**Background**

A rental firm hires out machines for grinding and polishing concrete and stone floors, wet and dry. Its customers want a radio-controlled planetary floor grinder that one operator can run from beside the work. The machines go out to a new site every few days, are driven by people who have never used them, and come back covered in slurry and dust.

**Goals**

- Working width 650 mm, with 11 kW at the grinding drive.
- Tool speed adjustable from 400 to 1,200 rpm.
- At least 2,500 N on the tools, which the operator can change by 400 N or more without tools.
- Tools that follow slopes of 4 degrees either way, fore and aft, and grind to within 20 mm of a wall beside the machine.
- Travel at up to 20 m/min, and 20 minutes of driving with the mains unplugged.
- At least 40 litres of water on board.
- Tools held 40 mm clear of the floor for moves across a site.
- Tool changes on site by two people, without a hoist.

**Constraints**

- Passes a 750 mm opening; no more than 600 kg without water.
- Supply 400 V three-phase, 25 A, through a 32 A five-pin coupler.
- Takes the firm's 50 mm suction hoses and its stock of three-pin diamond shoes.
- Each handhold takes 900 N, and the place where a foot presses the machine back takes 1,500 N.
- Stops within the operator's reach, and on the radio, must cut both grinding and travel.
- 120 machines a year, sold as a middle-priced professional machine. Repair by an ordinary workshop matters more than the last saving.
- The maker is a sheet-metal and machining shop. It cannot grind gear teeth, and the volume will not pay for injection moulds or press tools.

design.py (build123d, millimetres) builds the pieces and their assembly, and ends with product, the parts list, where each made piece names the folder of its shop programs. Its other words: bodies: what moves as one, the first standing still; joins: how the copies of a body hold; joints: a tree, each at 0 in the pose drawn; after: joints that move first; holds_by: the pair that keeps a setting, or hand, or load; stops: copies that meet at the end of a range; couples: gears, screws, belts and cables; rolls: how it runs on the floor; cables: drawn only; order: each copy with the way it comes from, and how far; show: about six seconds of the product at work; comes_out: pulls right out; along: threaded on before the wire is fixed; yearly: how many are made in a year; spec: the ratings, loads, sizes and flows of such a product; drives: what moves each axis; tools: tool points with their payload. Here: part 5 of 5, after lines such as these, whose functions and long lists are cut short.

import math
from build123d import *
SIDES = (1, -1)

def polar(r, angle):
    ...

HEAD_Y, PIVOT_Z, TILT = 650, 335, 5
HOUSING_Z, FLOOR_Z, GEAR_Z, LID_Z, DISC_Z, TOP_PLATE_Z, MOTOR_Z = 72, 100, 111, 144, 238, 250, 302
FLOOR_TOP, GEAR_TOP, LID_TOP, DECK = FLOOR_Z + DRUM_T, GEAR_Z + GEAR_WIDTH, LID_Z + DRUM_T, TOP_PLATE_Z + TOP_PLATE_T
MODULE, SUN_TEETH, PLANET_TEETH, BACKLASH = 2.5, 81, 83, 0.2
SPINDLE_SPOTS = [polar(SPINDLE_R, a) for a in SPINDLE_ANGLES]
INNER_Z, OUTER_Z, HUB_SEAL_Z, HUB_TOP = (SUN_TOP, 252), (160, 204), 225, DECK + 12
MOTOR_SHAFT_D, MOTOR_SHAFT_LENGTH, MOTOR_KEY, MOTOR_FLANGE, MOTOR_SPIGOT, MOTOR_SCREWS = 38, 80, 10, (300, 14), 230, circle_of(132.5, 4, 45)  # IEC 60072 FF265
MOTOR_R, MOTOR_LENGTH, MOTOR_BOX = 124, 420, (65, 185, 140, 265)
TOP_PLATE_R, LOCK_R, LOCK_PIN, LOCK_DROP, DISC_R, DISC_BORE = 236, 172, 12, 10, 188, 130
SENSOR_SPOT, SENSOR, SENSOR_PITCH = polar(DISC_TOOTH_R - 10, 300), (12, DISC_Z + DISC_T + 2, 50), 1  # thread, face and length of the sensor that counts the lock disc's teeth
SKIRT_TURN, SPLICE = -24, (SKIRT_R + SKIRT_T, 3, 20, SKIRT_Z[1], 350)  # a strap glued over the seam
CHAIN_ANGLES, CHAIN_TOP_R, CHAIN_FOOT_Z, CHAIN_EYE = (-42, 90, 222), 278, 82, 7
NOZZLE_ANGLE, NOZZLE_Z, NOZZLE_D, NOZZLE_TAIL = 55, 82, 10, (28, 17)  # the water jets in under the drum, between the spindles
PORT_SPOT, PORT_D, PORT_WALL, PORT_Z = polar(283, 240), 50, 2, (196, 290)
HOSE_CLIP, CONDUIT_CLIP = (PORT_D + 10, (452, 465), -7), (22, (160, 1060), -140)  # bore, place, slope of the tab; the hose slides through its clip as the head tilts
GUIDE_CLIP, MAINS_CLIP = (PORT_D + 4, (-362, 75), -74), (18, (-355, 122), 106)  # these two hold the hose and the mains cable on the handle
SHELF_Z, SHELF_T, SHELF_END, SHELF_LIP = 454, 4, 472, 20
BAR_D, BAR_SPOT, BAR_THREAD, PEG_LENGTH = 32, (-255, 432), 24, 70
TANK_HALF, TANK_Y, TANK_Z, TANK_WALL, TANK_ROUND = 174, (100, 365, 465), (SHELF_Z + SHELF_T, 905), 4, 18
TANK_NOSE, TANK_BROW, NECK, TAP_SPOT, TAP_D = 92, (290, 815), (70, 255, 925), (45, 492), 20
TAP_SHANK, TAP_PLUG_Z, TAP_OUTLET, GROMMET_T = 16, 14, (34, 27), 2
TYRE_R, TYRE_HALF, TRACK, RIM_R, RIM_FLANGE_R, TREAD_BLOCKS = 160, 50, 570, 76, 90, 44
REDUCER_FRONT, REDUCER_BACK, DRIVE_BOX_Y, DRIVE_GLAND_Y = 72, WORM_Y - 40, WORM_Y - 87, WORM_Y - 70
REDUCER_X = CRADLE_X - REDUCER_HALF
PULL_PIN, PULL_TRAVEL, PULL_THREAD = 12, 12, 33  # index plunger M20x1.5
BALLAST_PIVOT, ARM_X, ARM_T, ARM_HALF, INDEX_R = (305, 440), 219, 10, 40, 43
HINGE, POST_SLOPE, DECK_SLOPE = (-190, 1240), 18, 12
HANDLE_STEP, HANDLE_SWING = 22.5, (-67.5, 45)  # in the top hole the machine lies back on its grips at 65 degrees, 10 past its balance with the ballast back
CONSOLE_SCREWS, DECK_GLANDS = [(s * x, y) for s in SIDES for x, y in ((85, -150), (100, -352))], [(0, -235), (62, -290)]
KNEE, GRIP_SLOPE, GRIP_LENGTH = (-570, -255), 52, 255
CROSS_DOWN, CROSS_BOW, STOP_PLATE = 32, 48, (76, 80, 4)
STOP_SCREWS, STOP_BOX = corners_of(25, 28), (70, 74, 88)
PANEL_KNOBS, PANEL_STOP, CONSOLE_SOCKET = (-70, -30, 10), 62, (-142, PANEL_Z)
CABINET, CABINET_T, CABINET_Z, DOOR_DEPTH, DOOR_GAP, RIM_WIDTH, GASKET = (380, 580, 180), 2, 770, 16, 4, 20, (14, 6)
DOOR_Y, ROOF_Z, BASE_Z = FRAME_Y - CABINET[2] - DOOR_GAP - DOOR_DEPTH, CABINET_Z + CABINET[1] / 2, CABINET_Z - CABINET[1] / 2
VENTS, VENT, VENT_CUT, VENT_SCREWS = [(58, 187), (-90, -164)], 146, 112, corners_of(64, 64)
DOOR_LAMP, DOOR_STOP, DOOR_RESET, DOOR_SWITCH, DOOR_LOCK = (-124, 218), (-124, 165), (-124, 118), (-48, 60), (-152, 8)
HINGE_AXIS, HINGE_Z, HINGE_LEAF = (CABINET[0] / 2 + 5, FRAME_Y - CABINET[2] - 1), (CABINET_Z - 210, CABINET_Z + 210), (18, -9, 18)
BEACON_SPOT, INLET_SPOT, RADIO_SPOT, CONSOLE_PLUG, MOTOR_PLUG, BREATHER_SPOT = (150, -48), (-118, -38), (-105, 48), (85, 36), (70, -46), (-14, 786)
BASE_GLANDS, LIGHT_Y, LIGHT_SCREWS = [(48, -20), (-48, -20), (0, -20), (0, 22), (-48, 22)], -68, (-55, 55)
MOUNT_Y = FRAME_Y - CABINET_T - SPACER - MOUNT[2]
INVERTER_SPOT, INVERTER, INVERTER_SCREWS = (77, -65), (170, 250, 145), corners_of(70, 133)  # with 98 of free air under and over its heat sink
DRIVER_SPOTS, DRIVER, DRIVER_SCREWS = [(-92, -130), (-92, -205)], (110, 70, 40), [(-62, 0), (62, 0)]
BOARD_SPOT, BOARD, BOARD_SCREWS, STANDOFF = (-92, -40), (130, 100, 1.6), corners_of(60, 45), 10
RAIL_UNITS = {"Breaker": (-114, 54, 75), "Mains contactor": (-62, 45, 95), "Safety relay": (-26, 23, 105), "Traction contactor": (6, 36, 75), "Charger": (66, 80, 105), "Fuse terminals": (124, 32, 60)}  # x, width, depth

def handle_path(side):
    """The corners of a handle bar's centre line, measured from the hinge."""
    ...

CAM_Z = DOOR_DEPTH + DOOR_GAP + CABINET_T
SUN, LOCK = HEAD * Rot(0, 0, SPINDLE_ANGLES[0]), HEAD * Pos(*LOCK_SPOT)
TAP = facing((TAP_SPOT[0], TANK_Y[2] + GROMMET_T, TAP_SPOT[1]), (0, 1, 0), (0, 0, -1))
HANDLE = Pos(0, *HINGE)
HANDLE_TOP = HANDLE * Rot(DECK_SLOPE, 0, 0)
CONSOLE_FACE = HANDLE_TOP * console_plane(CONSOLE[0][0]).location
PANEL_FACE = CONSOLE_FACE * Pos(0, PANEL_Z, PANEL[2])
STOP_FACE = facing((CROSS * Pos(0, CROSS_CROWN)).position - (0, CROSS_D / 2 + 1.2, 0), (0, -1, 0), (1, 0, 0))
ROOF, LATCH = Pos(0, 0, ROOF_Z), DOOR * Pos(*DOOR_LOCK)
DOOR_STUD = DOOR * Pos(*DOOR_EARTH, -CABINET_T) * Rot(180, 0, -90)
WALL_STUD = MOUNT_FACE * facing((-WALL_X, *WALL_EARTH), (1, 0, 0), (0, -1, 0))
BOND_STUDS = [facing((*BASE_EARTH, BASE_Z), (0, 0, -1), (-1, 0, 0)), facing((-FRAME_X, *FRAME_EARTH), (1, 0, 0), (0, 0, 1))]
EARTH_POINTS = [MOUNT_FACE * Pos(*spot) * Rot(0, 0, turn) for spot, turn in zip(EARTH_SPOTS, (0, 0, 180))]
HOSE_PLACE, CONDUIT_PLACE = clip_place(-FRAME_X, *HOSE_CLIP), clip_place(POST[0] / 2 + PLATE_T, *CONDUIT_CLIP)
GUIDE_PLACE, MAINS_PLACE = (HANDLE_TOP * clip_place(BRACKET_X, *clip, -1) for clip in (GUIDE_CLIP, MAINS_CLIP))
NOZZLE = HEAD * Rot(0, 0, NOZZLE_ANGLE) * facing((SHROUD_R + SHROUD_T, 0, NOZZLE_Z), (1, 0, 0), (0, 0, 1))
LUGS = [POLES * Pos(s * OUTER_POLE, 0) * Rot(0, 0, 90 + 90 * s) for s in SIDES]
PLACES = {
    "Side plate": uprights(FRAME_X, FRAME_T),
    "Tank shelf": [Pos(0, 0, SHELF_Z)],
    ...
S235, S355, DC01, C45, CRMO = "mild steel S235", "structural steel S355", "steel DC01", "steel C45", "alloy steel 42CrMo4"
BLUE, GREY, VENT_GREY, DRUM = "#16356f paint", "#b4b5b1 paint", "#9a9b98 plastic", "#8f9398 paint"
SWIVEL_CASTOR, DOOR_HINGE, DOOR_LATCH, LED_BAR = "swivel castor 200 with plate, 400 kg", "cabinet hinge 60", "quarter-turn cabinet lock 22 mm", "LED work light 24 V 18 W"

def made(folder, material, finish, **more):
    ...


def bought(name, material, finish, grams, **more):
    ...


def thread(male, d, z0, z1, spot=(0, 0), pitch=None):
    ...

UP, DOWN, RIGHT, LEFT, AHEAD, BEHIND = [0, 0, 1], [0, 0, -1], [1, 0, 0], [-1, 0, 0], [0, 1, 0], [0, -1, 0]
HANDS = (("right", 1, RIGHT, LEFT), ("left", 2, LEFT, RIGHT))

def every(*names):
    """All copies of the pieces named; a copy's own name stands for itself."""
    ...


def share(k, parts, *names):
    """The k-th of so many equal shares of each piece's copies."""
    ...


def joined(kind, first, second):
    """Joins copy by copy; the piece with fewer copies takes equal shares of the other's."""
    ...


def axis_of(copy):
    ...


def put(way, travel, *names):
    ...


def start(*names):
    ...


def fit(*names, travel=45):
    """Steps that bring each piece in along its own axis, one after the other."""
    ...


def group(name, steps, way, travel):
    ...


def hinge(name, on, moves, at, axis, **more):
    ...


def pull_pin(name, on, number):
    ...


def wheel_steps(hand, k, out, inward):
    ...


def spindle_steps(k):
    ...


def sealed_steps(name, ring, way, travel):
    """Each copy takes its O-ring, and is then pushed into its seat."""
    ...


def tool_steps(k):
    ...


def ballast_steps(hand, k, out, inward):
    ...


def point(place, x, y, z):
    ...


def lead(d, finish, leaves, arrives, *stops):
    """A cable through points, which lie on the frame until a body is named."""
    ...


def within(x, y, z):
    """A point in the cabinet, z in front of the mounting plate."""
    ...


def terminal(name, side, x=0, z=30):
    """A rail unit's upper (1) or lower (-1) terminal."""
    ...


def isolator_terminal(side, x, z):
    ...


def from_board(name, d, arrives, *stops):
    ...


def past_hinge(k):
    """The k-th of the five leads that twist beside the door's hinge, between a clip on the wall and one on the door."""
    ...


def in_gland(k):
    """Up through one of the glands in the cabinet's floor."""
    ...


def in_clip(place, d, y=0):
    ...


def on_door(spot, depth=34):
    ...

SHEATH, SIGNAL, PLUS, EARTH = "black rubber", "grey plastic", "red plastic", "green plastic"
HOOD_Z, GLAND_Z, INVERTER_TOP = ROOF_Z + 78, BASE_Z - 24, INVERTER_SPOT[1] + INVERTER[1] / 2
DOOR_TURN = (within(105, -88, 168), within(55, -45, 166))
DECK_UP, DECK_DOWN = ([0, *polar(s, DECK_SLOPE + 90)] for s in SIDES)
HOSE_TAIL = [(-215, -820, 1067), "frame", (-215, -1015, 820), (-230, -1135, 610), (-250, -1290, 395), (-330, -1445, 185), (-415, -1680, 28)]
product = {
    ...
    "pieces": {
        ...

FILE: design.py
        "Grip plug": bought("ribbed tube plug 34", "TPE", "black plastic", 6),
        "Stop box": bought("push-button enclosure, one 22 mm place", "ABS", "black plastic", 120, threads=[thread(False, 22, STOP_BOX[2], STOP_BOX[2] - 36, pitch=1.5), *[thread(False, 4, 0, 10, spot) for spot in STOP_SCREWS]]),
        "Stop box screw": {"bought": "ISO4762 M4x12"},
        "Console": made("console", "HDPE", "#1d2022 plastic"),
        "Rivet nut": bought("blind rivet nut M5, countersunk, knurled, for walls of 3 to 5.5", "steel", "zinc steel", 2, set=True, threads=[thread(False, 5, -7, -12.3)]),
        "Console screw": {"bought": "ISO7380 M5x16"},
        "Console panel": made("console_panel", "aluminium 5052-H32", BLUE),
        "Panel screw": {"bought": "ISO7380 M5x16"},
        "Console knob": bought("rotary selector with potentiometer, 22 mm, 24 V", "PA6", "light grey plastic", 40, threads=[thread(True, 22, 0, -34, pitch=1.5)]),
        "USB socket": bought("twin USB charging socket with cap, 22 mm, 24 V 15 W", "PA6", "black plastic", 20, threads=[thread(True, 22, 0, -14, pitch=1.5)]),
        "Stop collar": bought("yellow legend collar for 22 mm stop buttons", "ABS", "#e3c567 plastic", 4),
        "Stop button": bought("emergency stop button 22 mm, 40 mm mushroom, 2 NC, 24 V", "PA6", "#b3182b plastic", 55, threads=[thread(True, 22, 0, -34, pitch=1.5)]),
        "Console nut": bought("ring nut M22x1.5", "PA6", "black plastic", 3, threads=[thread(False, 22, 0, 5, pitch=1.5)]),
        "Deck gland": bought("cable gland M20x1.5", "PA6", "black plastic", 10, threads=[thread(True, 20, 0, -10, pitch=1.5)]),
        "Deck gland nut": bought("gland lock nut M20x1.5", "PA6", "black plastic", 3, threads=[thread(False, 20, 0, 5, pitch=1.5)]),
        "Arm holder": made("arm_holder", S235, "zinc steel"),
        "Wheel rest": made("wheel_rest", S235, "zinc steel"),
        "Holder bolt": {"bought": "ISO4017 M8x18"},
        "Transport arm": made("transport_arm", S355, "zinc steel"),
        "Arm end plate": made("arm_end_plate", S355, "zinc steel"),
        "Castor pad": made("castor_pad", S355, "zinc steel"),
        "Castor fork": bought(SWIVEL_CASTOR, "steel", "zinc steel", 2100),
        "Castor wheel": bought(SWIVEL_CASTOR, "PA6", "#a9aaa6 plastic", 1400),
        "Castor bolt": {"bought": "ISO4017 M8x20"},
        "Star knob": bought("star knob 40 with stud M8x60", "PA6", "black plastic", 60, threads=[thread(True, 8, 0, -60)]),
        "Cabinet": made("cabinet", DC01, GREY),
        "Cabinet rim": made("cabinet_rim", DC01, GREY),
        "Door gasket": made("door_gasket", "foam", "#4a4a48 foam"),
        "Door": made("door", DC01, GREY),
        "Mounting plate": made("mounting_plate", S235, "zinc steel"),
        "Plate stud": bought("weld stud ISO 13918 PT M8 x 25", "steel", "copper", 9, threads=[thread(True, 8, 25, 0.8)]),
        "Plate spacer": bought("spacer sleeve 10.5 x 20 x 5", "steel", "zinc steel", 9),
        "Plate nut": {"bought": "ISO7040 M8"},
        "Cabinet screw": {"bought": "ISO7380 M8x10"},
        "Inverter": bought("frequency inverter 400 V 11 kW with EMC filter, heat sink, fan and safe torque off", "aluminium", "dark grey plastic", 6200),
        "Traction driver": bought("motor driver 24 V 45 A with encoder input and brake output", "aluminium", "black paint", 400),
        "Unit screw": {"bought": "ISO4762 M5x8"},
        "Rail": bought("top-hat rail EN 60715 35 x 7.5", "steel", "zinc steel", 110),
        "Rail screw": {"bought": "ISO7380 M5x6"},
        "Breaker": bought("circuit breaker 3-pole 400 V 32 A", "PA6 V0", "light grey plastic", 350),
        "Mains contactor": bought("contactor 3-pole 400 V 32 A, coil 24 V", "PA6 V0", "light grey plastic", 400),
        "Safety relay": bought("two-channel safety relay 24 V", "PA6 V0", "light grey plastic", 180),
        "Traction contactor": bought("DC contactor 24 V 100 A", "PA6 V0", "light grey plastic", 300),
        "Charger": bought("battery charger and supply, 400 V to 24 V 20 A, adjustable current limit set to 13 A", "PA6 V0", "light grey plastic", 1300),
        "Fuse terminals": bought("terminal block 24 V 125 A, with fuses of 25 A, 5 A and 2 A", "PA6 V0", "light grey plastic", 190),
        "Earth tag": bought("ring terminal M5, 6 mm2", "copper", "tin", 2),
        "Earth stud": bought("weld stud ISO 13918 PT M5 x 12", "steel", "copper", 2, threads=[thread(True, 5, 12, 0.8)]),
        "Earth nut": {"bought": "ISO7040 M5"},
        "Loom clip": bought("rubber-lined P-clip 16, M5", "steel", "black rubber", 9),
        "Clip stud": bought("weld stud ISO 13918 PT M5 x 12", "steel", "copper", 2, threads=[thread(True, 5, 12, 0.8)]),
        "Clip nut": {"bought": "ISO7040 M5"},
        "Wide hose clip": bought("rubber-lined P-clip 60, M5", "steel", "black rubber", 29),
        "Hose clip": bought("rubber-lined P-clip 54, M5", "steel", "black rubber", 26),
        "Conduit clip": bought("rubber-lined P-clip 22, M5", "steel", "black rubber", 11),
        "Mains clip": bought("rubber-lined P-clip 18, M5", "steel", "black rubber", 10),
        "Clip screw": {"bought": "ISO7380 M5x10"},
        "Cabinet clinch nut": {"bought": "CLINCH M4"},
        "Door clinch nut": {"bought": "CLINCH M4"},
        "Earth screw": {"bought": "ISO7380 M5x6"},
        "Standoff": bought("hexagon standoff M3 x 10, male and female", "brass", "brass", 2, threads=[thread(True, 3, 0, -5), thread(False, 3, STANDOFF, 3)]),
        "Controller board": made("controller_board", "FR4", "green"),
        "Board screw": {"bought": "ISO4762 M3x6"},
        "Hinge pin leaf": bought(DOOR_HINGE, "zinc", GREY, 35),
        "Hinge eye leaf": bought(DOOR_HINGE, "zinc", GREY, 25),
        "Pin leaf screw": {"bought": "ISO7380 M4x8"},
        "Eye leaf screw": {"bought": "ISO7380 M4x8"},
        "Exit filter": bought("cabinet exit filter 146 x 146", "ABS", VENT_GREY, 150, threads=[thread(False, 4, 0, 9, spot) for spot in VENT_SCREWS]),
        "Filter fan": bought("cabinet filter fan 146 x 146, 24 V 15 W, 80 m3/h through its exit filter", "ABS", VENT_GREY, 480, threads=[thread(False, 4, 0, 9, spot) for spot in VENT_SCREWS]),
        "Vent screw": {"bought": "ISO7380 M4x10"},
        "Pilot lamp": bought("pilot lamp 22 mm, LED 24 V 0.5 W", "PC", "#35b57a plastic", 20, threads=[thread(True, 22, 0, -34, pitch=1.5)]),
        "Reset switch": bought("selector switch 22 mm, 24 V, spring return", "PA6", "black plastic", 35, threads=[thread(True, 22, 0, -34, pitch=1.5)]),
        "Isolator knob": bought("door-interlock handle 22 mm for a 6 mm shaft, padlockable", "PA6", "light grey plastic", 50, threads=[thread(True, 22, 0, -34, pitch=1.5)]),
        "Isolator switch": bought("isolator switch 100 A, three poles for 400 V and a separated fourth for 24 V DC, with auxiliary contact and door interlock shaft", "PA6 V0", "black plastic", 450),
        "Lock body": bought(DOOR_LATCH, "zinc", "black paint", 60, threads=[thread(True, 22, 0, -20, pitch=1.5)]),
        "Lock insert": bought(DOOR_LATCH, "zinc", "black paint", 25, threads=[thread(False, 5, -CAM_Z - 2.8, -CAM_Z + 10)]),
        "Lock cam": bought("cam for quarter-turn locks, 27 long", "steel", "zinc steel", 15),
        "Cam screw": {"bought": "ISO7380 M5x10"},
        "Door nut": bought("ring nut M22x1.5", "PA6", "black plastic", 3, threads=[thread(False, 22, 0, 5, pitch=1.5)]),
        "Beacon": bought("LED beacon, red, 24 V 3 W", "PC", "#e0404e plastic", 110, threads=[thread(True, 22, 0, -14, pitch=1.5)]),
        "Breather": bought("cabinet breather vent M22", "PA6", "light grey plastic", 25, threads=[thread(True, 22, 0, -14, pitch=1.5)]),
        "Cabinet nut": bought("ring nut M22x1.5", "PA6", "black plastic", 3, threads=[thread(False, 22, 0, 5, pitch=1.5)]),
        "Mains inlet": bought("appliance inlet IEC 60309 400 V 32 A 5-pin", "PA6 V0", "light grey plastic", 260),
        "Mains coupler": bought("cable coupler IEC 60309 400 V 32 A 5-pin", "PA6 V0", "#b3182b plastic", 330),
        "Radio receiver": bought("radio control receiver with stop relay, 24 V 3 W", "ABS", "light grey plastic", 350),
        "Multipole connector": bought("latched rectangular connector, base and hood, 500 V 35 A", "aluminium", "aluminium", 260),
        "Console connector": bought("round connector M23, 17-pole, flange socket and plug, 63 V 7 A", "brass", "nickel", 150),

        "Inlet screw": {"bought": "ISO4762 M4x10"},
        "Roof screw": {"bought": "ISO4762 M4x8"},
        "Base gland": bought("cable gland M20x1.5", "PA6", "black plastic", 10, threads=[thread(True, 20, 0, -10, pitch=1.5)]),
        "Base gland nut": bought("gland lock nut M20x1.5", "PA6", "black plastic", 3, threads=[thread(False, 20, 0, 5, pitch=1.5)]),
        "Work light": bought(LED_BAR, "aluminium", "dark grey paint", 300, threads=[thread(False, 5, 0, -11, (x, 0)) for x in LIGHT_SCREWS]),
        "Light lens": bought(LED_BAR, "PC", "white plastic", 13),
        "Light screw": {"bought": "ISO7380 M5x10"},
    },
    "bodies": {
        "frame": every("Side plate"),
        **{f"{hand} wheel": share(k, 2, "Gearmotor output", "Axle", "Long key", "Disc key", "Drive disc", "Shim", "Wheel hub", "Hub spacer", "Wheel bearing", "Rim", "Tyre", "Rim bolt", "Axle washer", "Axle bolt")
           + [f"Pull pin body-{k}"] for hand, k, *_ in HANDS},
        **{f"{hand} wheel pin": [f"Pull pin-{k}"] for hand, k, *_ in HANDS},
        **{f"{hand} ballast": share(k, 2, "Ballast arm", "Ballast weight", "Weight screw", "Arm bush", "Pull pin nut") + [f"Pull pin body-{k + 2}"] for hand, k, *_ in HANDS},
        **{f"{hand} ballast pin": [f"Pull pin-{k + 2}"] for hand, k, *_ in HANDS},
        "head": every("Top plate", "Fixed hub", "Fixed hub screw", "Shaft bearing outer ring", "Carrier bearing inner ring", "Hub circlip", "Shroud", "Suction port", "Hose cuff", "Shroud screw", "Skirt", "Skirt splice", "Chain",
                      "Chain screw", "Chain nut", "Pivot lug", "Lug screw", "Pivot sleeve", "Pivot screw", "Tilt stop screw", "Mode plunger body", "Mode plunger nut", "Stop bracket", "Bracket screw",
                      "Lever stop screw", "Lever stop nut", "Water nozzle", "Nozzle nut", "Drum sensor", "Sensor nut", "Service plug", "Motor adapter", "Motor stator", "Motor washer", "Motor screw"),
        "mode lever": every("Mode lever"),
        "level pin": every("Level pin"),
        "sun": every("Motor rotor", "Input shaft", "Sun gear", "Sun key", "Sun circlip", "Shaft bearing inner ring"),
        "carrier": every("Carrier hub", "Carrier hub screw", "Carrier bearing outer ring", "Hub seal", "Lock disc", "Lock disc screw", "Drum lid", "Drum floor", "Drum wall", "Drum gasket", "Drum post", "Drum bolt",
                         "Drum nut", "Grease nipple", "Bearing housing", "Bearing cap", "Housing screw", "Cap screw", "Taper cup", "Thrust disc", "Adjusting screw", "Adjusting nut", "Spindle seal",
                         "Hub O-ring", "Housing O-ring", "Cap O-ring", "Oil washer", "Filler plug", "Drain plug"),
        **{f"spindle {k}": share(k, 3, "Spindle", "Spindle gear", "Taper cone", "Gear key", "Flange key", "Tool flange", "Rubber ring", "Tool plate", "Float screw", "Flange washer", "Flange bolt", "Magnet",
                                 "Diamond shoe") for k in (1, 2, 3)},
        "handle": every("Handle deck", "Handle cheek", "Right handle bar", "Left handle bar", "Cross bar", "Stop plate", "Grip plug", "Stop box", "Stop box screw", "Console", "Rivet nut", "Console screw",
                        "Console panel", "Panel screw", "Console knob", "USB socket", "Stop collar-2", "Stop collar-3", "Stop button-2", "Stop button-3", "Console nut", "Deck gland", "Deck gland nut",
                        "Hose bracket", "Hose clip", "Mains clip", "Clip screw-3", "Clip screw-4"),
        "handle pin": ["Quick pin-1"],
        "door": every("Door", "Cabinet rim-2", "Hinge eye leaf", "Eye leaf screw", "Exit filter", "Filter fan", "Vent screw", "Pilot lamp", "Reset switch", "Stop collar-1", "Stop button-1", "Isolator knob", "Door clinch nut",
                      "Lock body", "Door nut", "Earth stud-1", "Earth tag-2", "Earth nut-1", "Clip stud-2", "Loom clip-2", "Clip nut-2"),
        "tap": every("Tap plug"),
        "latch": every("Lock insert", "Lock cam", "Cam screw")},
    "joins": [
        # MIG fillet welds, the tray rails across their ends only; the cabinet, the drum wall and the suction port by TIG; studs by capacitor discharge
        *[join for part in ("Tank shelf", "Cross strap-1", "Cross strap-2", "Bridge", "Nose", "Ballast boss", "Buffer ledge") for join in joined("weld", part, "Side plate")],
        *[join for pair in (("Wheel socket", "Nose"), ("Eye boss", "Nose"), ("Cross strap-2", "Bridge"), ("Battery nest", "Battery tray"), ("Drum wall", "Drum floor"), ("Suction port", "Shroud"), ("Post cheek", "Post foot"),
                            ("Handle cheek", "Handle deck"), ("Right handle bar", "Handle deck"), ("Left handle bar", "Handle deck"), ("Cross bar", "Right handle bar"), ("Cross bar", "Left handle bar"),
                            ("Stop plate", "Cross bar"), ("Arm end plate", "Transport arm"), ("Castor pad", "Arm end plate"), ("Cabinet rim-1", "Cabinet"), ("Cabinet rim-2", "Door"),
                            ("Right handle bar", "Handle cheek-1"), ("Left handle bar", "Handle cheek-2"), ("Hose bracket", "Handle deck"), ("Tray rail", "Drive cradle"), ("Plate stud", "Cabinet"),
                            ("Earth stud-1", "Door"), ("Clip stud-2", "Door"), ("Earth stud-2", "Cabinet"), ("Clip stud-1", "Cabinet"),
                            ("Earth stud-3", "Cabinet"), ("Earth stud-4", "Side plate-2")) for join in joined("weld", *pair)],
        *[join for pair in (("Shaft bearing inner ring", "Input shaft"), ("Carrier bearing outer ring", "Carrier hub"),
                            ("Hub seal", "Carrier hub"), ("Taper cone", "Spindle"), ("Spindle seal", "Bearing housing"), ("Wheel bearing", "Wheel hub"), ("Pivot bush", "Side plate"), ("Arm bush", "Ballast arm"),
                            ("Tank cap", "Tank"), ("Tap grommet", "Tank"), ("Tap body", "Tap grommet"), ("Hose cuff", "Suction port"), ("Swing stop pin", "Post"), ("Service plug", "Top plate"),
                            ("Cabinet clinch nut", "Cabinet"), ("Door clinch nut", "Door")) for join in joined("press", *pair)],
        *joined("press", "Mains coupler", "Mains inlet"),  # it is plugged in, and its sprung lid hooks it there
        *[[plug, f"{hand.title()} handle bar-1", "press"] for hand, k, *_ in HANDS for plug in share(k, 2, "Grip plug")],
        *joined("snap", "Hub circlip", "Fixed hub"), *joined("snap", "Sun circlip", "Input shaft"),
        *joined("glue", "Magnet", "Tool plate"), *joined("magnet", "Diamond shoe", "Magnet"), *joined("glue", "Door gasket", "Cabinet rim-1"), *joined("rests", "Tank", "Tank shelf"),
        *joined("glue", "Drum gasket", "Drum lid"), *joined("glue", "Skirt splice", "Skirt"),
        *joined("glue", "Level pin body", "Side plate-1"), *joined("glue", "Level pin nut", "Level pin body"),  # thread locker
        *joined("stake", "Rivet nut", "Console"),  # a setting tool folds each nut's neck behind the wall
        *joined("rests", "Quick pin-2", "Transport arm"),  # its two locking balls keep it in
        *[join for name in RAIL_UNITS for join in joined("snap", name, "Rail")]],
    "joints": [
        *[hinge(f"{hand} wheel", "frame", f"{hand} wheel", (out[0] * REDUCER_X, 0, TYRE_R), LEFT) for hand, _, out, _ in HANDS],
        *[pull_pin(f"{hand} wheel pin", f"{hand} wheel", k) for hand, k, *_ in HANDS],
        hinge("head tilt", "frame", "head", (0, HEAD_Y, PIVOT_Z), RIGHT, range=[-TILT, TILT], holds_by="load"),
        {"name": "level pin", "type": "slide", "on": "frame", "moves": "level pin", "at": list(PLACES["Level pin"][0].position), "axis": LEFT, "range": [0, PULL_TRAVEL], "after": {"head tilt": -TILT},
         "holds_by": ["Level pin-1", "Level pin body-1"]},
        hinge("sun", "head", "sun", (0, HEAD_Y, INNER_Z[0]), UP),
        # The carrier runs on the head's fixed hub. Released, it is drawn round by the tooth forces; pinned by the mode lever, it stays behind by all of the sun's turn.
        # Off the floor nothing holds it back, so the controller reads its speed from the lock disc and stops the motor above 400 rpm.
        hinge("carrier", "sun", "carrier", (0, HEAD_Y, OUTER_Z[0]), UP, holds_by="load"),
        *[hinge(f"spindle {k + 1}", "carrier", f"spindle {k + 1}", (x, HEAD_Y + y, GEAR_Z), UP) for k, (x, y) in enumerate(SPINDLE_SPOTS)],
        {"name": "mode lever", "type": "screw", "on": "head", "moves": "mode lever", "at": list(point(LOCK, 0, 0, DECK)), "axis": DOWN, "pitch": 4 * LOCK_DROP, "range": [0, 90],
         "holds_by": ["Mode lever-1", "Mode plunger body-1"]},
        *[hinge(f"{hand} ballast", "frame", f"{hand} ballast", (out[0] * ARM_X, *BALLAST_PIVOT), RIGHT, range=[0, 180], after={f"{hand} ballast pin": PULL_TRAVEL}, holds_by=[f"Pull pin-{k + 2}", f"Ballast boss-{k}"])
          for hand, k, out, _ in HANDS],
        *[pull_pin(f"{hand} ballast pin", f"{hand} ballast", k + 2) for hand, k, *_ in HANDS],
        {"name": "handle pin", "type": "slide", "on": "frame", "moves": "handle pin", "at": list(PLACES["Quick pin"][0].position), "axis": RIGHT, "range": [0, 92], "comes_out": True},
        hinge("handle", "frame", "handle", (0, *HINGE), RIGHT, range=list(HANDLE_SWING), after={"handle pin": 92}, holds_by=["Quick pin-1", "Handle cheek-1"]),
        # The isolator's handle lets go of its shaft only at off, so the door opens after that too
        hinge("door", "frame", "door", (*HINGE_AXIS, CABINET_Z), UP, range=[0, 190], after={"latch": 90}, holds_by="hand"),
        hinge("tap", "frame", "tap", point(TAP, 0, 0, TAP_PLUG_Z), RIGHT, range=[0, 90], holds_by=["Tap plug-1", "Tap body-1"]),
        hinge("latch", "door", "latch", LATCH.position, BEHIND, range=[0, 90], holds_by=["Lock insert-1", "Lock body-1"])],
    "stops": [*[{"joint": "handle", "at": at, "between": ["Handle cheek-1", "Swing stop pin-1"]} for at in HANDLE_SWING],
              *[{"joint": "head tilt", "at": s * TILT, "between": ["Tilt stop screw-1", "Side plate-1"]} for s in SIDES],
              *[{"joint": f"{hand} ballast", "at": at, "between": [f"Ballast arm-{k}", f"Buffer-{2 * k - first}"]} for hand, k, *_ in HANDS for at, first in ((0, 1), (180, 0))]],
    "couples": [{"follows": f"spindle {k}", "drive": "carrier", "ratio": SUN_TEETH / PLANET_TEETH, "between": [f"Spindle gear-{k}", "Sun gear-1"]} for k in (1, 2, 3)],
    "rolls": {"along": AHEAD, "wheels": [[f"{hand} wheel", f"Tyre-{k}"] for hand, k, *_ in HANDS]},
    "drives": [{"joint": "sun", "by": ["Motor stator-1", "Motor rotor-1"], "rated": 72, "peak": 108, "speed": 8000, "brake": False},
               *[{"joint": f"{hand} wheel", "by": [f"Gearmotor case-{k}", f"Gearmotor output-{k}"], "rated": 115, "peak": 200, "speed": 137, "brake": True} for hand, k, *_ in HANDS]],
    "tools": [{"on": f"Tool plate-{k + 1}", "at": [x, HEAD_Y + y, 0], "payload_kg": 0} for k, (x, y) in enumerate(SPINDLE_SPOTS)],
    # 400 V 25 A from the inlet, in 6 mm2: isolator, breaker 32 A, mains contactor, inverter, rectangular roof connector, screened cable to the 11 kW motor (22 A). Only 24 V crosses the door's hinge.
    # 24 V from two batteries, joined in series by the 100 A fuse, in 16 mm2, the plus through the isolator's fourth pole, and from the charger (20 A, limited to the 13 A that they take, fused 25 A, behind the breaker), to the fuse terminals.
    #   From there: traction contactor, two 45 A drivers. Each gear motor's cable carries its armature (26 A, 45 A peak), its encoder and its brake, which its driver releases.
    #   Each driver, the charger and the safety relay has its own minus lead back to the fuse terminals.
    # 24 V 2.4 A, fused 5 A, to the controller board, which feeds the radio, the drum's sensor and, by the round roof connector, the console's three dials and USB socket, and switches the beacon,
    #   the work light, the fan and the pilot lamp. It gives the inverter 0 to 10 V for its speed and 24 V for run and reverse, and both drivers their speed and direction.
    # Stop circuit, 24 V 0.7 A, fused 2 A, from the fuse terminals to the safety relay, two channels: the three stop buttons, the radio's relay and the isolator's auxiliary contact in series hold it in.
    #   It feeds the coils of both contactors and the inverter's torque-off input, and reports to the board; the door's selector resets it.
    # The earth core ends on its own screw in the mounting plate, and straps lead on, each from a screw of its own, to the cabinet's stud and the door's.
    #   A strap of 6 mm2 between two bare studs bonds the coated frame to the cabinet.
    "cables": [
        # Suction hose, mains cable and water hose
        lead(PORT_D + 4, SHEATH, UP, BEHIND, "head", (PORT_SPOT[0], HEAD_Y + PORT_SPOT[1], PORT_Z[1]), "frame", in_clip(HOSE_PLACE, HOSE_CLIP[0]), (-152, 452, 780), (-158, 350, 980), (-188, 130, 1150), (-190, -100, 1275),
             "handle", (-205, -300, 1315), (-221, -440, 1296), *[in_clip(GUIDE_PLACE, GUIDE_CLIP[0], y) for y in (-50, 0, 50)], *HOSE_TAIL),
        lead(MAINS_CLIP[0], SHEATH, UP, BEHIND, (*INLET_SPOT, ROOF_Z + 164), (-125, -100, 1305), "handle", (-158, -290, 1338), (-192, -440, 1328), *[in_clip(MAINS_PLACE, MAINS_CLIP[0], y) for y in (40, 0, -40)],
             (-192, -710, 1190), *[p if p == "frame" else (p[0] + 37, p[1], p[2]) for p in HOSE_TAIL]),
        lead(12, "clear", DOWN, DOWN, point(TAP, TAP_OUTLET[0], 0, TAP_OUTLET[1]), (85, 510, 405), (143, 620, 400), "head", (140, 750, 375), (150, 835, 315), (183, 909, 245),
             *[point(NOZZLE, NOZZLE_TAIL[0] + x, 0, NOZZLE_TAIL[1]) for x in (50, 0)]),
        # 400 V
        lead(10, SHEATH, DOWN, DOWN, within(INLET_SPOT[0], 276, MOUNT_Y - INLET_SPOT[1]), within(-105, 180, 114), within(-68, 132, 75), isolator_terminal(1, -10, 45)),
        lead(10, SHEATH, DOWN, UP, isolator_terminal(-1, -10, 45), within(-90, -4, 50), within(-122, 40, 45), terminal("Breaker", -1)),
        lead(8, SHEATH, UP, DOWN, terminal("Breaker", 1), within(-88, 268, 30), terminal("Mains contactor", 1)),
        lead(10, SHEATH, DOWN, DOWN, terminal("Mains contactor", -1), within(-35, 122, 72), within(12, INVERTER_TOP, 100)),
        lead(10, SHEATH, UP, UP, within(40, INVERTER_TOP, 115), within(MOTOR_PLUG[0], 280, MOUNT_Y - MOTOR_PLUG[1])),
        lead(CONDUIT_CLIP[0], SHEATH, UP, LEFT, (*MOTOR_PLUG, HOOD_Z), (62, 35, 1220), *[in_clip(CONDUIT_PLACE, CONDUIT_CLIP[0], y) for y in (-50, 0, 50)], (115, 310, 950), (150, 440, 830), (150, 530, 650),
             "head", (160, 720, 505), (MOTOR_BOX[0] + 22, HEAD_Y + MOTOR_BOX[1] - 32, MOTOR_Z + 200)),
        lead(5, SHEATH, UP, DOWN, terminal("Breaker", 1, 15, 48), within(-30, 275, 55), terminal("Charger", 1, -25, 55)),
        lead(5, EARTH, DOWN, LEFT, within(INLET_SPOT[0] + 12, 276, MOUNT_Y - INLET_SPOT[1]), within(-90, 150, 100), within(-55, 128, 25), point(EARTH_POINTS[0], 20, 0, 3)),
        lead(5, EARTH, RIGHT, DOWN, point(EARTH_POINTS[1], 20, 0, 3), within(28, 142, 28), within(45, 146, 100), *past_hinge(0), point(DOOR_STUD, 20, 0, 3.8)),
        lead(5, EARTH, LEFT, UP, point(EARTH_POINTS[2], 20, 0, 3), within(-176, 102, 12), within(-182, 72, 38), point(WALL_STUD, 20, 0, 3.8)),
        lead(5, EARTH, LEFT, DOWN, point(BOND_STUDS[0], 20, 0, 3.8), point(BOND_STUDS[1], 75, 0, 12), point(BOND_STUDS[1], 20, 0, 3.8)),
        # 24 V
        lead(8, PLUS, LEFT, UP, point(LUGS[0], 20, 0, 3), (80, 55, 398), (15, -8, 410), *in_gland(2), within(-8, -245, 108), within(-18, -190, 118), within(-18, -70, 112), within(-20, -12, 58), isolator_terminal(-1, 28, 40)),
        lead(8, PLUS, UP, UP, isolator_terminal(1, 28, 40), within(10, 128, 36), within(90, 128, 32), terminal("Fuse terminals", -1, -8)),
        lead(8, SHEATH, RIGHT, UP, point(LUGS[1], 20, 0, 3), (-80, 70, 400), (-15, 36, 410), *in_gland(3), within(30, -250, 60), within(135, -232, 62), within(173, -175, 56), within(173, -110, 56), within(173, -10, 56),
             within(170, 85, 50), terminal("Fuse terminals", -1, 8)),
        lead(6, PLUS, UP, DOWN, terminal("Charger", 1, 15), within(102, 264, 30), terminal("Fuse terminals", 1)),
        lead(6, SHEATH, UP, DOWN, terminal("Charger", 1, 0, 42), within(90, 266, 40), terminal("Fuse terminals", 1, -10, 38)),
        lead(8, PLUS, UP, DOWN, terminal("Fuse terminals", 1, 0, 14), within(65, 275, 14), terminal("Traction contactor", 1, 0, 20)),
        *[lead(8, PLUS, DOWN, AHEAD, terminal("Traction contactor", -1, 8 * s), within(-26, 100, 90 + 5 * s), within(-26, 0, 92 + 5 * s), within(-45, y + 50, 90 + 5 * s), within(x + 30, y, DRIVER[2])) for s, (x, y) in zip(SIDES, DRIVER_SPOTS)],
        *[lead(8, SHEATH, DOWN, AHEAD, terminal("Fuse terminals", -1, 10 * s, 12), within(100, 120 - 6 * s, 14), within(28, 104 - 6 * s, 46), within(-22, 76, 72 - 5 * s), within(-38, 0, 78 - 5 * s), within(-62, y + 48, 80 - 10 * s),
               within(x + 14, y, DRIVER[2])) for s, (x, y) in zip(SIDES, DRIVER_SPOTS)],
        *[lead(12, SHEATH, BEHIND, way, within(x - 35, y, DRIVER[2]), within(x - 10, y - 5, 98), within(gx - 15, -222, 100), (gx, gy, BASE_Z + 30), (gx, gy, BASE_Z + 12), (gx, gy, GLAND_Z), (gx, gy - 4, GLAND_Z - 25), (gx, DRIVE_GLAND_Y + 45, 365),
               (way[0] * (REDUCER_X - 46), DRIVE_GLAND_Y, TYRE_R + 188)) for way, (gx, gy), (x, y) in zip((RIGHT, LEFT), BASE_GLANDS, DRIVER_SPOTS[::-1])],
        # Controls
        from_board("supply", 4, UP, within(-42, 14, 68), within(-30, 100, 68), within(10, 120, 55), within(80, 122, 45), terminal("Fuse terminals", -1, 0, 15)),
        from_board("radio", 5, UP, within(-142, 50, 65), within(-148, 140, 65), within(-150, 240, 60), within(RADIO_SPOT[0], 282, MOUNT_Y - RADIO_SPOT[1])),
        from_board("safety relay", 4, UP, within(-102, 45, 70), within(-85, 115, 60), terminal("Safety relay", -1, -6, 55)),
        from_board("beacon", 4, UP, within(-90, 45, 88), within(-60, 120, 100), within(120, 170, 120), within(BEACON_SPOT[0], 276, MOUNT_Y - BEACON_SPOT[1])),
        from_board("console", 6, UP, within(-74, 35, 92), within(-40, 130, 105), within(10, 235, 100), within(60, 262, 60), within(CONSOLE_PLUG[0], 280, MOUNT_Y - CONSOLE_PLUG[1])),
        from_board("work light", 4, DOWN, within(-145, -125, 75), within(-120, -220, 118), (0, LIGHT_Y, BASE_Z + 30), (0, LIGHT_Y, BASE_Z + 8)),
        from_board("door", 4, LEFT, within(-108, -30, 98), within(-80, 70, 112), within(0, 118, 114), *past_hinge(1), within(90, -130, 168), within(VENTS[1][0] + 55, VENTS[1][1], 158)),
        from_board("door", 4, BEHIND, within(-114, -30, 104), within(-84, 74, 118), within(0, 124, 120), *past_hinge(2), *DOOR_TURN, within(-10, 110, 160), within(-90, 200, 125), on_door(DOOR_LAMP)),
        *[from_board(name, 4, AHEAD, within(x - 5, (y - 58) / 2, 75), within(x - 15, y + 22, DRIVER[2])) for name, (x, y) in zip(("left driver", "right driver"), DRIVER_SPOTS)],
        from_board("inverter", 5, RIGHT, within(INVERTER_SPOT[0] - INVERTER[0] / 2, -80, 50)),
        from_board("drum sensor", 6, DOWN, within(-160, -60, 62), within(-170, -180, 60), within(-140, -232, 58), within(-70, -245, 56), *in_gland(4)[::-1], (-90, 35, 420), (-155, 55, 424), (-177, 110, 424), (-177, 200, 420),
                   (-177, 290, 415), (-125, 338, 405), (-60, 395, 385), (20, 425, 380), "head", (90, 465, 350), (SENSOR_SPOT[0], HEAD_Y + SENSOR_SPOT[1], SENSOR[1] + SENSOR[2])),
        # Stop circuit
        lead(4, SIGNAL, UP, UP, terminal("Safety relay", 1, 6, 40), within(30, 268, 40), within(CONSOLE_PLUG[0] - 6, 280, MOUNT_Y - CONSOLE_PLUG[1])),
        lead(4, PLUS, UP, DOWN, terminal("Fuse terminals", 1, 8, 40), within(112, 268, 62), within(50, 272, 80), terminal("Safety relay", 1, 0, 70)),
        lead(4, SHEATH, UP, DOWN, terminal("Fuse terminals", 1, 12, 22), within(114, 272, 22), within(60, 273, 24), within(2, 270, 27), terminal("Safety relay", 1, 0, 28)),
        lead(3, SIGNAL, UP, UP, terminal("Safety relay", 1, -6, 16), within(-65, 268, 16), within(RADIO_SPOT[0] + 3, 282, MOUNT_Y - RADIO_SPOT[1] - 3)),
        *[lead(5, SIGNAL, DOWN, BEHIND, terminal("Safety relay", -1, 6 * s, 75), within(10, 130, 110), *past_hinge(3 + (s > 0)), *DOOR_TURN, within(-10, 105, 152), within(-90, spot[1], 125), on_door(spot))
          for s, spot in zip(SIDES, (DOOR_STOP, DOOR_RESET))],
        *[lead(3, SIGNAL, DOWN, UP, terminal("Safety relay", -1, 6 * s, 12), within(-26 + 17 * s, 146, 12), terminal(name, -1, -6 * s, 12)) for s, name in zip(SIDES, ("Traction contactor", "Mains contactor"))],
        lead(3, SIGNAL, DOWN, DOWN, terminal("Safety relay", -1, 0, 30), isolator_terminal(1, 20, 30)),
        lead(4, SIGNAL, DOWN, DOWN, terminal("Safety relay", -1, 6, 45), within(-2, INVERTER_TOP, 80)),
        # Console
        lead(12, SHEATH, UP, DECK_UP, (*CONSOLE_PLUG, HOOD_Z), (92, -5, 1210), (108, -70, 1160), (100, -200, 1115), "handle", (25, -350, 1095), point(HANDLE_TOP, *DECK_GLANDS[0], -50), point(HANDLE_TOP, *DECK_GLANDS[0], -28),
             point(HANDLE_TOP, *DECK_GLANDS[0], 10)),
        *[lead(4, SIGNAL, DECK_UP, BEHIND, "handle", point(HANDLE_TOP, *DECK_GLANDS[0], 10), point(PANEL_FACE, x, 0, -34)) for x in (*PANEL_KNOBS, PANEL_STOP)],
        lead(4, SIGNAL, DECK_UP, BEHIND, "handle", point(HANDLE_TOP, *DECK_GLANDS[0], 10), point(HANDLE_TOP, -90, -290, 50), point(CONSOLE_FACE, *CONSOLE_SOCKET, -14)),
        lead(10, SHEATH, DECK_DOWN, LEFT, "handle", point(HANDLE_TOP, *DECK_GLANDS[1], 10), point(HANDLE_TOP, *DECK_GLANDS[1], -28), point(HANDLE_TOP, *DECK_GLANDS[1], -45), (125, -410, 1060), (115, -490, 1010),
             (112, -600, 1020), point(STOP_FACE, STOP_BOX[0] / 2 + 60, 12, 0), point(STOP_FACE, STOP_BOX[0] / 2 + 12, 0, STOP_PLATE[2] + 30)),
        lead(4, SIGNAL, DECK_UP, BEHIND, "handle", point(HANDLE_TOP, *DECK_GLANDS[1], 10), point(PANEL_FACE, PANEL_STOP + 5, 0, -34))],
    # Every screw in a tapped hole of the head, the wheel drives, the ballast and the frame is set with medium thread locker, which in the drum also seals the threads and the posts' seats
    "order": [
        start("Side plate-2"), *[put(RIGHT, 30, part) for part in ("Tank shelf", "Cross strap", "Bridge", "Nose", "Side plate-1")], put(UP, 30, "Eye boss"), put(AHEAD, 30, "Wheel socket"),
        *[step for _, k, out, _ in HANDS for step in (put(out, 30, f"Ballast boss-{k}"), put(out, 30, f"Buffer ledge-{k}"))],
        *fit("Earth stud-4", "Earth tag-7", "Earth nut-4", "Buffer washer", "Buffer", "Buffer nut", "Pivot bush", travel=30),
        *group("drive", [start("Drive cradle"), put(UP, 120, "Tray rail"), *[step for hand in HANDS for step in wheel_steps(*hand)]], DOWN, 200),
        *[{"put": [f"Cradle shim-{k}"], "path": [[0, -55, 0], [0, 0, 110], [30 * out[0], 0, 0]]} for _, k, out, _ in HANDS],
        *fit("Cradle bolt", travel=22), *[put(out, 20, f"Outrigger-{k}") for _, k, out, _ in HANDS], *fit("Outrigger bolt", travel=32), put(BEHIND, 60, "Foot bar"), *fit("Foot peg", "Peg screw", travel=90),
        {"group": "tank", "steps": [start("Tank"), *fit("Tap grommet", "Tank cap"), put(AHEAD, 20, "Tap body", "Tap plug")]}, {"put": ["@tank"], "path": [[0, 0, SHELF_LIP - SHELF_T + 1], [0, 250, 0], [0, 0, 600]]},
        *fit("Lifting eye", travel=30), put(UP, 30, "Wide hose clip"), *fit("Clip screw-1", travel=12),
        # The drum is built upside down on its lid: each spindle goes into its cap and into mesh in plain view, and each housing goes on by itself once the floor is bolted down
        *group("head", [
            start("Drum lid"), put(DOWN, 10, "Drum gasket"), *sealed_steps("Bearing cap", "Cap O-ring", UP, 20), *fit("Cap screw", "Grease nipple", "Oil washer-1", "Filler plug"),
            *group("carrier hub", [start("Carrier hub"), put(DOWN, 10, "Hub O-ring"), put(DOWN, 40, "Carrier bearing inner ring-1", "Carrier bearing outer ring-1"),
                                   put(UP, 40, "Carrier bearing inner ring-2", "Carrier bearing outer ring-2"), put(UP, 20, "Hub seal")], UP, 30),
            *fit("Carrier hub screw", "Lock disc", "Lock disc screw"),
            *group("deck", [start("Top plate"), put(UP, 120, "Fixed hub"), *fit("Fixed hub screw"),
                            *group("input shaft", [start("Input shaft"), put(DOWN, 165, "Shaft bearing inner ring-2", "Shaft bearing outer ring-2")], UP, 170),
                            put(DOWN, 65, "Shaft bearing inner ring-1", "Shaft bearing outer ring-1")], UP, 150),
            put(DOWN, 55, "Hub circlip"), *fit("Sun key", travel=10), put(DOWN, 50, "Sun gear"), put(DOWN, 15, "Sun circlip"),
            put(DOWN, 30, "Thrust disc"), *[step for k in (1, 2, 3) for step in spindle_steps(k)], put(DOWN, 15, "Drum post"),
            *group("drum", [start("Drum floor"), put(UP, 20, "Drum wall"), *fit("Oil washer-2", "Drain plug")], DOWN, 100), put(DOWN, 70, "Drum bolt"), *fit("Drum nut", travel=28),
            *sealed_steps("Bearing housing", "Housing O-ring", DOWN, 65), *fit("Housing screw"), put(DOWN, 35, "Spindle seal"), *fit("Adjusting screw", "Adjusting nut", travel=28),
            *[step for k in (1, 2, 3) for step in tool_steps(k)], put(DOWN, 45, "Flange washer"), *fit("Flange bolt", travel=60), put(DOWN, 15, "Diamond shoe"),
            *group("shroud", [start("Shroud"), put(UP, 70, "Suction port"), put(UP, 35, "Hose cuff"), put(DOWN, 125, "Skirt"), put([*polar(1, 180 + SKIRT_TURN), 0], 10, "Skirt splice"),
                              *[put([*polar(1, a), 0.5], 30, f"Chain-{k + 1}") for k, a in enumerate(CHAIN_ANGLES)], *fit("Chain screw", "Chain nut", "Water nozzle", "Nozzle nut", travel=22)], UP, 300),
            *fit("Shroud screw"), put(UP, 30, "Pivot lug"), *fit("Lug screw", "Drum sensor", "Sensor nut", "Service plug"),
            *group("mode plunger", [start("Mode plunger body", "Mode lever"), put(DOWN, 30, "Mode plunger nut")], UP, 30),
            put(UP, 30, "Stop bracket"), *fit("Bracket screw", "Lever stop nut", "Lever stop screw", "Motor adapter"), put(UP, 100, "Motor stator", "Motor rotor"),
            *[{"put": [f"{name}-{k + 1}"], "path": [[0, 0, lift], [x, y, 0]]} for name, lift in (("Motor washer", 5), ("Motor screw", 73)) for k, (x, y) in enumerate(MOTOR_SCREWS)]], DOWN, 500),
        *fit("Pivot sleeve", "Pivot screw", "Tilt stop screw"),
        *group("level pin", [start("Level pin body", "Level pin"), put(LEFT, 45, "Level pin nut")], RIGHT, 40),
        put(LEFT, 2, "Arm holder"), put(UP, 60, "Wheel rest"), *fit("Holder bolt", travel=20),
        *[step for hand in HANDS for step in ballast_steps(*hand)], *fit("Pivot washer", "Ballast bolt"),
        *group("cabinet", [start("Cabinet"), *fit("Cabinet clinch nut", "Earth stud-2", "Earth stud-3", "Clip stud-1", "Plate stud", travel=10), put(BEHIND, 10, "Cabinet rim-1"), put(BEHIND, 10, "Door gasket"),
                           *fit("Earth tag-6", "Earth nut-3", "Base gland", "Base gland nut", "Beacon", "Breather", "Cabinet nut", travel=18),
                           *fit("Mains inlet", "Inlet screw", "Radio receiver", "Multipole connector", "Console connector", "Roof screw"), put(DOWN, 20, "Work light", "Light lens"),
                           {"put": every("Light screw"), "path": [[0, 0, 35], [0, -80, 0]]}], BEHIND, 60),
        *fit("Cabinet screw", "Plate spacer"),
        *group("switchgear", [start("Mounting plate"), *fit("Inverter", "Traction driver", "Isolator switch", "Unit screw", "Rail", "Rail screw"), *[put(BEHIND, 20, name) for name in RAIL_UNITS],
                              *fit("Earth tag-1", "Earth tag-4", "Earth tag-5", "Earth screw", "Standoff", "Controller board", "Board screw")], BEHIND, 200),
        *fit("Plate nut"), *[{"put": [copy], "path": [[30 * axis_of(copy)[0], 0, 0], [0, -130, 0]]} for copy in ("Earth tag-3", "Earth nut-2", "Loom clip-1", "Clip nut-1")],
        {"group": "door", "steps": [start("Door"), *fit("Door clinch nut", "Earth stud-1", "Clip stud-2", "Earth tag-2", "Earth nut-1", "Loom clip-2", "Clip nut-2", travel=14), put(AHEAD, 10, "Cabinet rim-2"),
                                    *fit("Exit filter", "Filter fan", "Vent screw", "Pilot lamp", "Stop collar-1", "Stop button-1", "Reset switch", "Isolator knob"),
                                    put(BEHIND, 40, "Lock body", "Lock insert"), *fit("Door nut"), put(AHEAD, 10, "Lock cam"), *fit("Cam screw", travel=12)]},
        {"put": ["@door"], "path": [[10, 0, 0], [0, -90, 0]]},
        put(RIGHT, 20, "Hinge pin leaf", "Hinge eye leaf"), *fit("Pin leaf screw", "Eye leaf screw", travel=10),
        *group("post foot", [start("Post foot"), put(UP, 20, "Post cheek")], UP, 40), *fit("Foot screw", "Post", travel=95), *[put(axis_of("Post-1"), 125, sleeve) for sleeve in every("Post sleeve")],
        *fit("Post bolt", "Swing stop pin", travel=95), *fit("Post nut", "Conduit clip", "Clip screw-2", travel=30),
        *group("handle", [
            start("Handle deck"), *[put(DOWN, 30, part) for part in ("Handle cheek", "Right handle bar", "Left handle bar")], put([0, *polar(-1, GRIP_SLOPE)], GRIP_LENGTH, "Cross bar"), put(BEHIND, 20, "Stop plate"),
            put(LEFT, 20, "Hose bracket"), *fit("Hose clip", "Mains clip", "Clip screw-3", "Clip screw-4"),
            *fit("Grip plug", travel=18), *fit("Stop box", "Stop box screw", "Stop collar-3", "Stop button-3", "Deck gland", "Deck gland nut"),
            *group("console", [start("Console"), *fit("Rivet nut", "USB socket"), {"put": ["Console nut-5"], "path": [[0, 70, 0], [60, 0, 0], [70 * v for v in DECK_DOWN]]},
                               *group("panel", [start("Console panel"), *fit("Console knob", "Stop collar-2", "Stop button-2", *every("Console nut")[:4])], BEHIND, 40), *fit("Panel screw")], axis_of("Console-1"), 40),
            *fit("Console screw")], BEHIND, 120),
        *fit("Hinge washer", "Hinge bolt", "Hinge nut", "Quick pin-1", travel=125),
        *group("transport wheel", [start("Transport arm"), put(AHEAD, 20, "Arm end plate"), put(AHEAD, 20, "Castor pad"), put(DOWN, 30, "Castor fork", "Castor wheel"), *fit("Castor bolt", travel=22),
                                   *fit("Quick pin-2", travel=95)], UP, 120),
        *fit("Star knob", "Mains coupler", travel=65),
        # The batteries go in last and come out first, on their tray, with the machine tipped back as for a tool change
        *group("batteries", [start("Battery tray"), put(UP, 30, "Battery nest"), put(UP, 60, "Battery"), put(UP, 30, "Battery clamp"), put(UP, 200, "Battery bolt"),
                             *fit("Battery nut", "Battery fuse", "Battery lug", "Pole bolt", travel=20)], DOWN, 450),
        *fit("Tray bolt", travel=28)],
    "show": [{"move": {"mode lever": 90}, "seconds": 0.5},
             {"move": {"sun": 1080, "carrier": -1080, "roll": 200}, "seconds": 1.5, "steady": True},
             {"move": {"mode lever": 0}, "seconds": 0.5},
             {"move": {"sun": 2520, "carrier": -2160, "roll": 400}, "seconds": 1.5, "steady": True},
             {"move": {"right ballast pin": PULL_TRAVEL, "left ballast pin": PULL_TRAVEL, "handle pin": 92}, "seconds": 0.4},
             {"move": {"right ballast": 180, "left ballast": 180, "handle": HANDLE_SWING[0]}, "seconds": 1.5},
             {"move": {"right ballast pin": 0, "left ballast pin": 0, "handle pin": 0}, "seconds": 0.4}],
    "spec": {"grams": 538000, "size": [680, None, None], "volts": 400, "watts": 11000,
             # Two people hang on the grips, with the ballast back; they fall short of tipping the machine, which needs a ram
             "loads": [*[{"on": f"{hand.title()} handle bar-1", "newtons": 900, "way": DOWN, "at": list(point(HANDLE, *handle_path(out[0])[-1]))} for hand, _, out, _ in HANDS],
                       {"on": "Foot bar-1", "newtons": 1500, "way": DOWN, "at": [0, *BAR_SPOT]}],
             "flows": [{"of": "water", "bar": 0.05, "in": [0, NECK[1], TANK_Z[1]], "out": list(point(TAP, TAP_OUTLET[0] - 3, 0, TAP_OUTLET[1])), "open": {"tap": 0}, "shut": {"tap": 90}, "bore": 4}]},
}
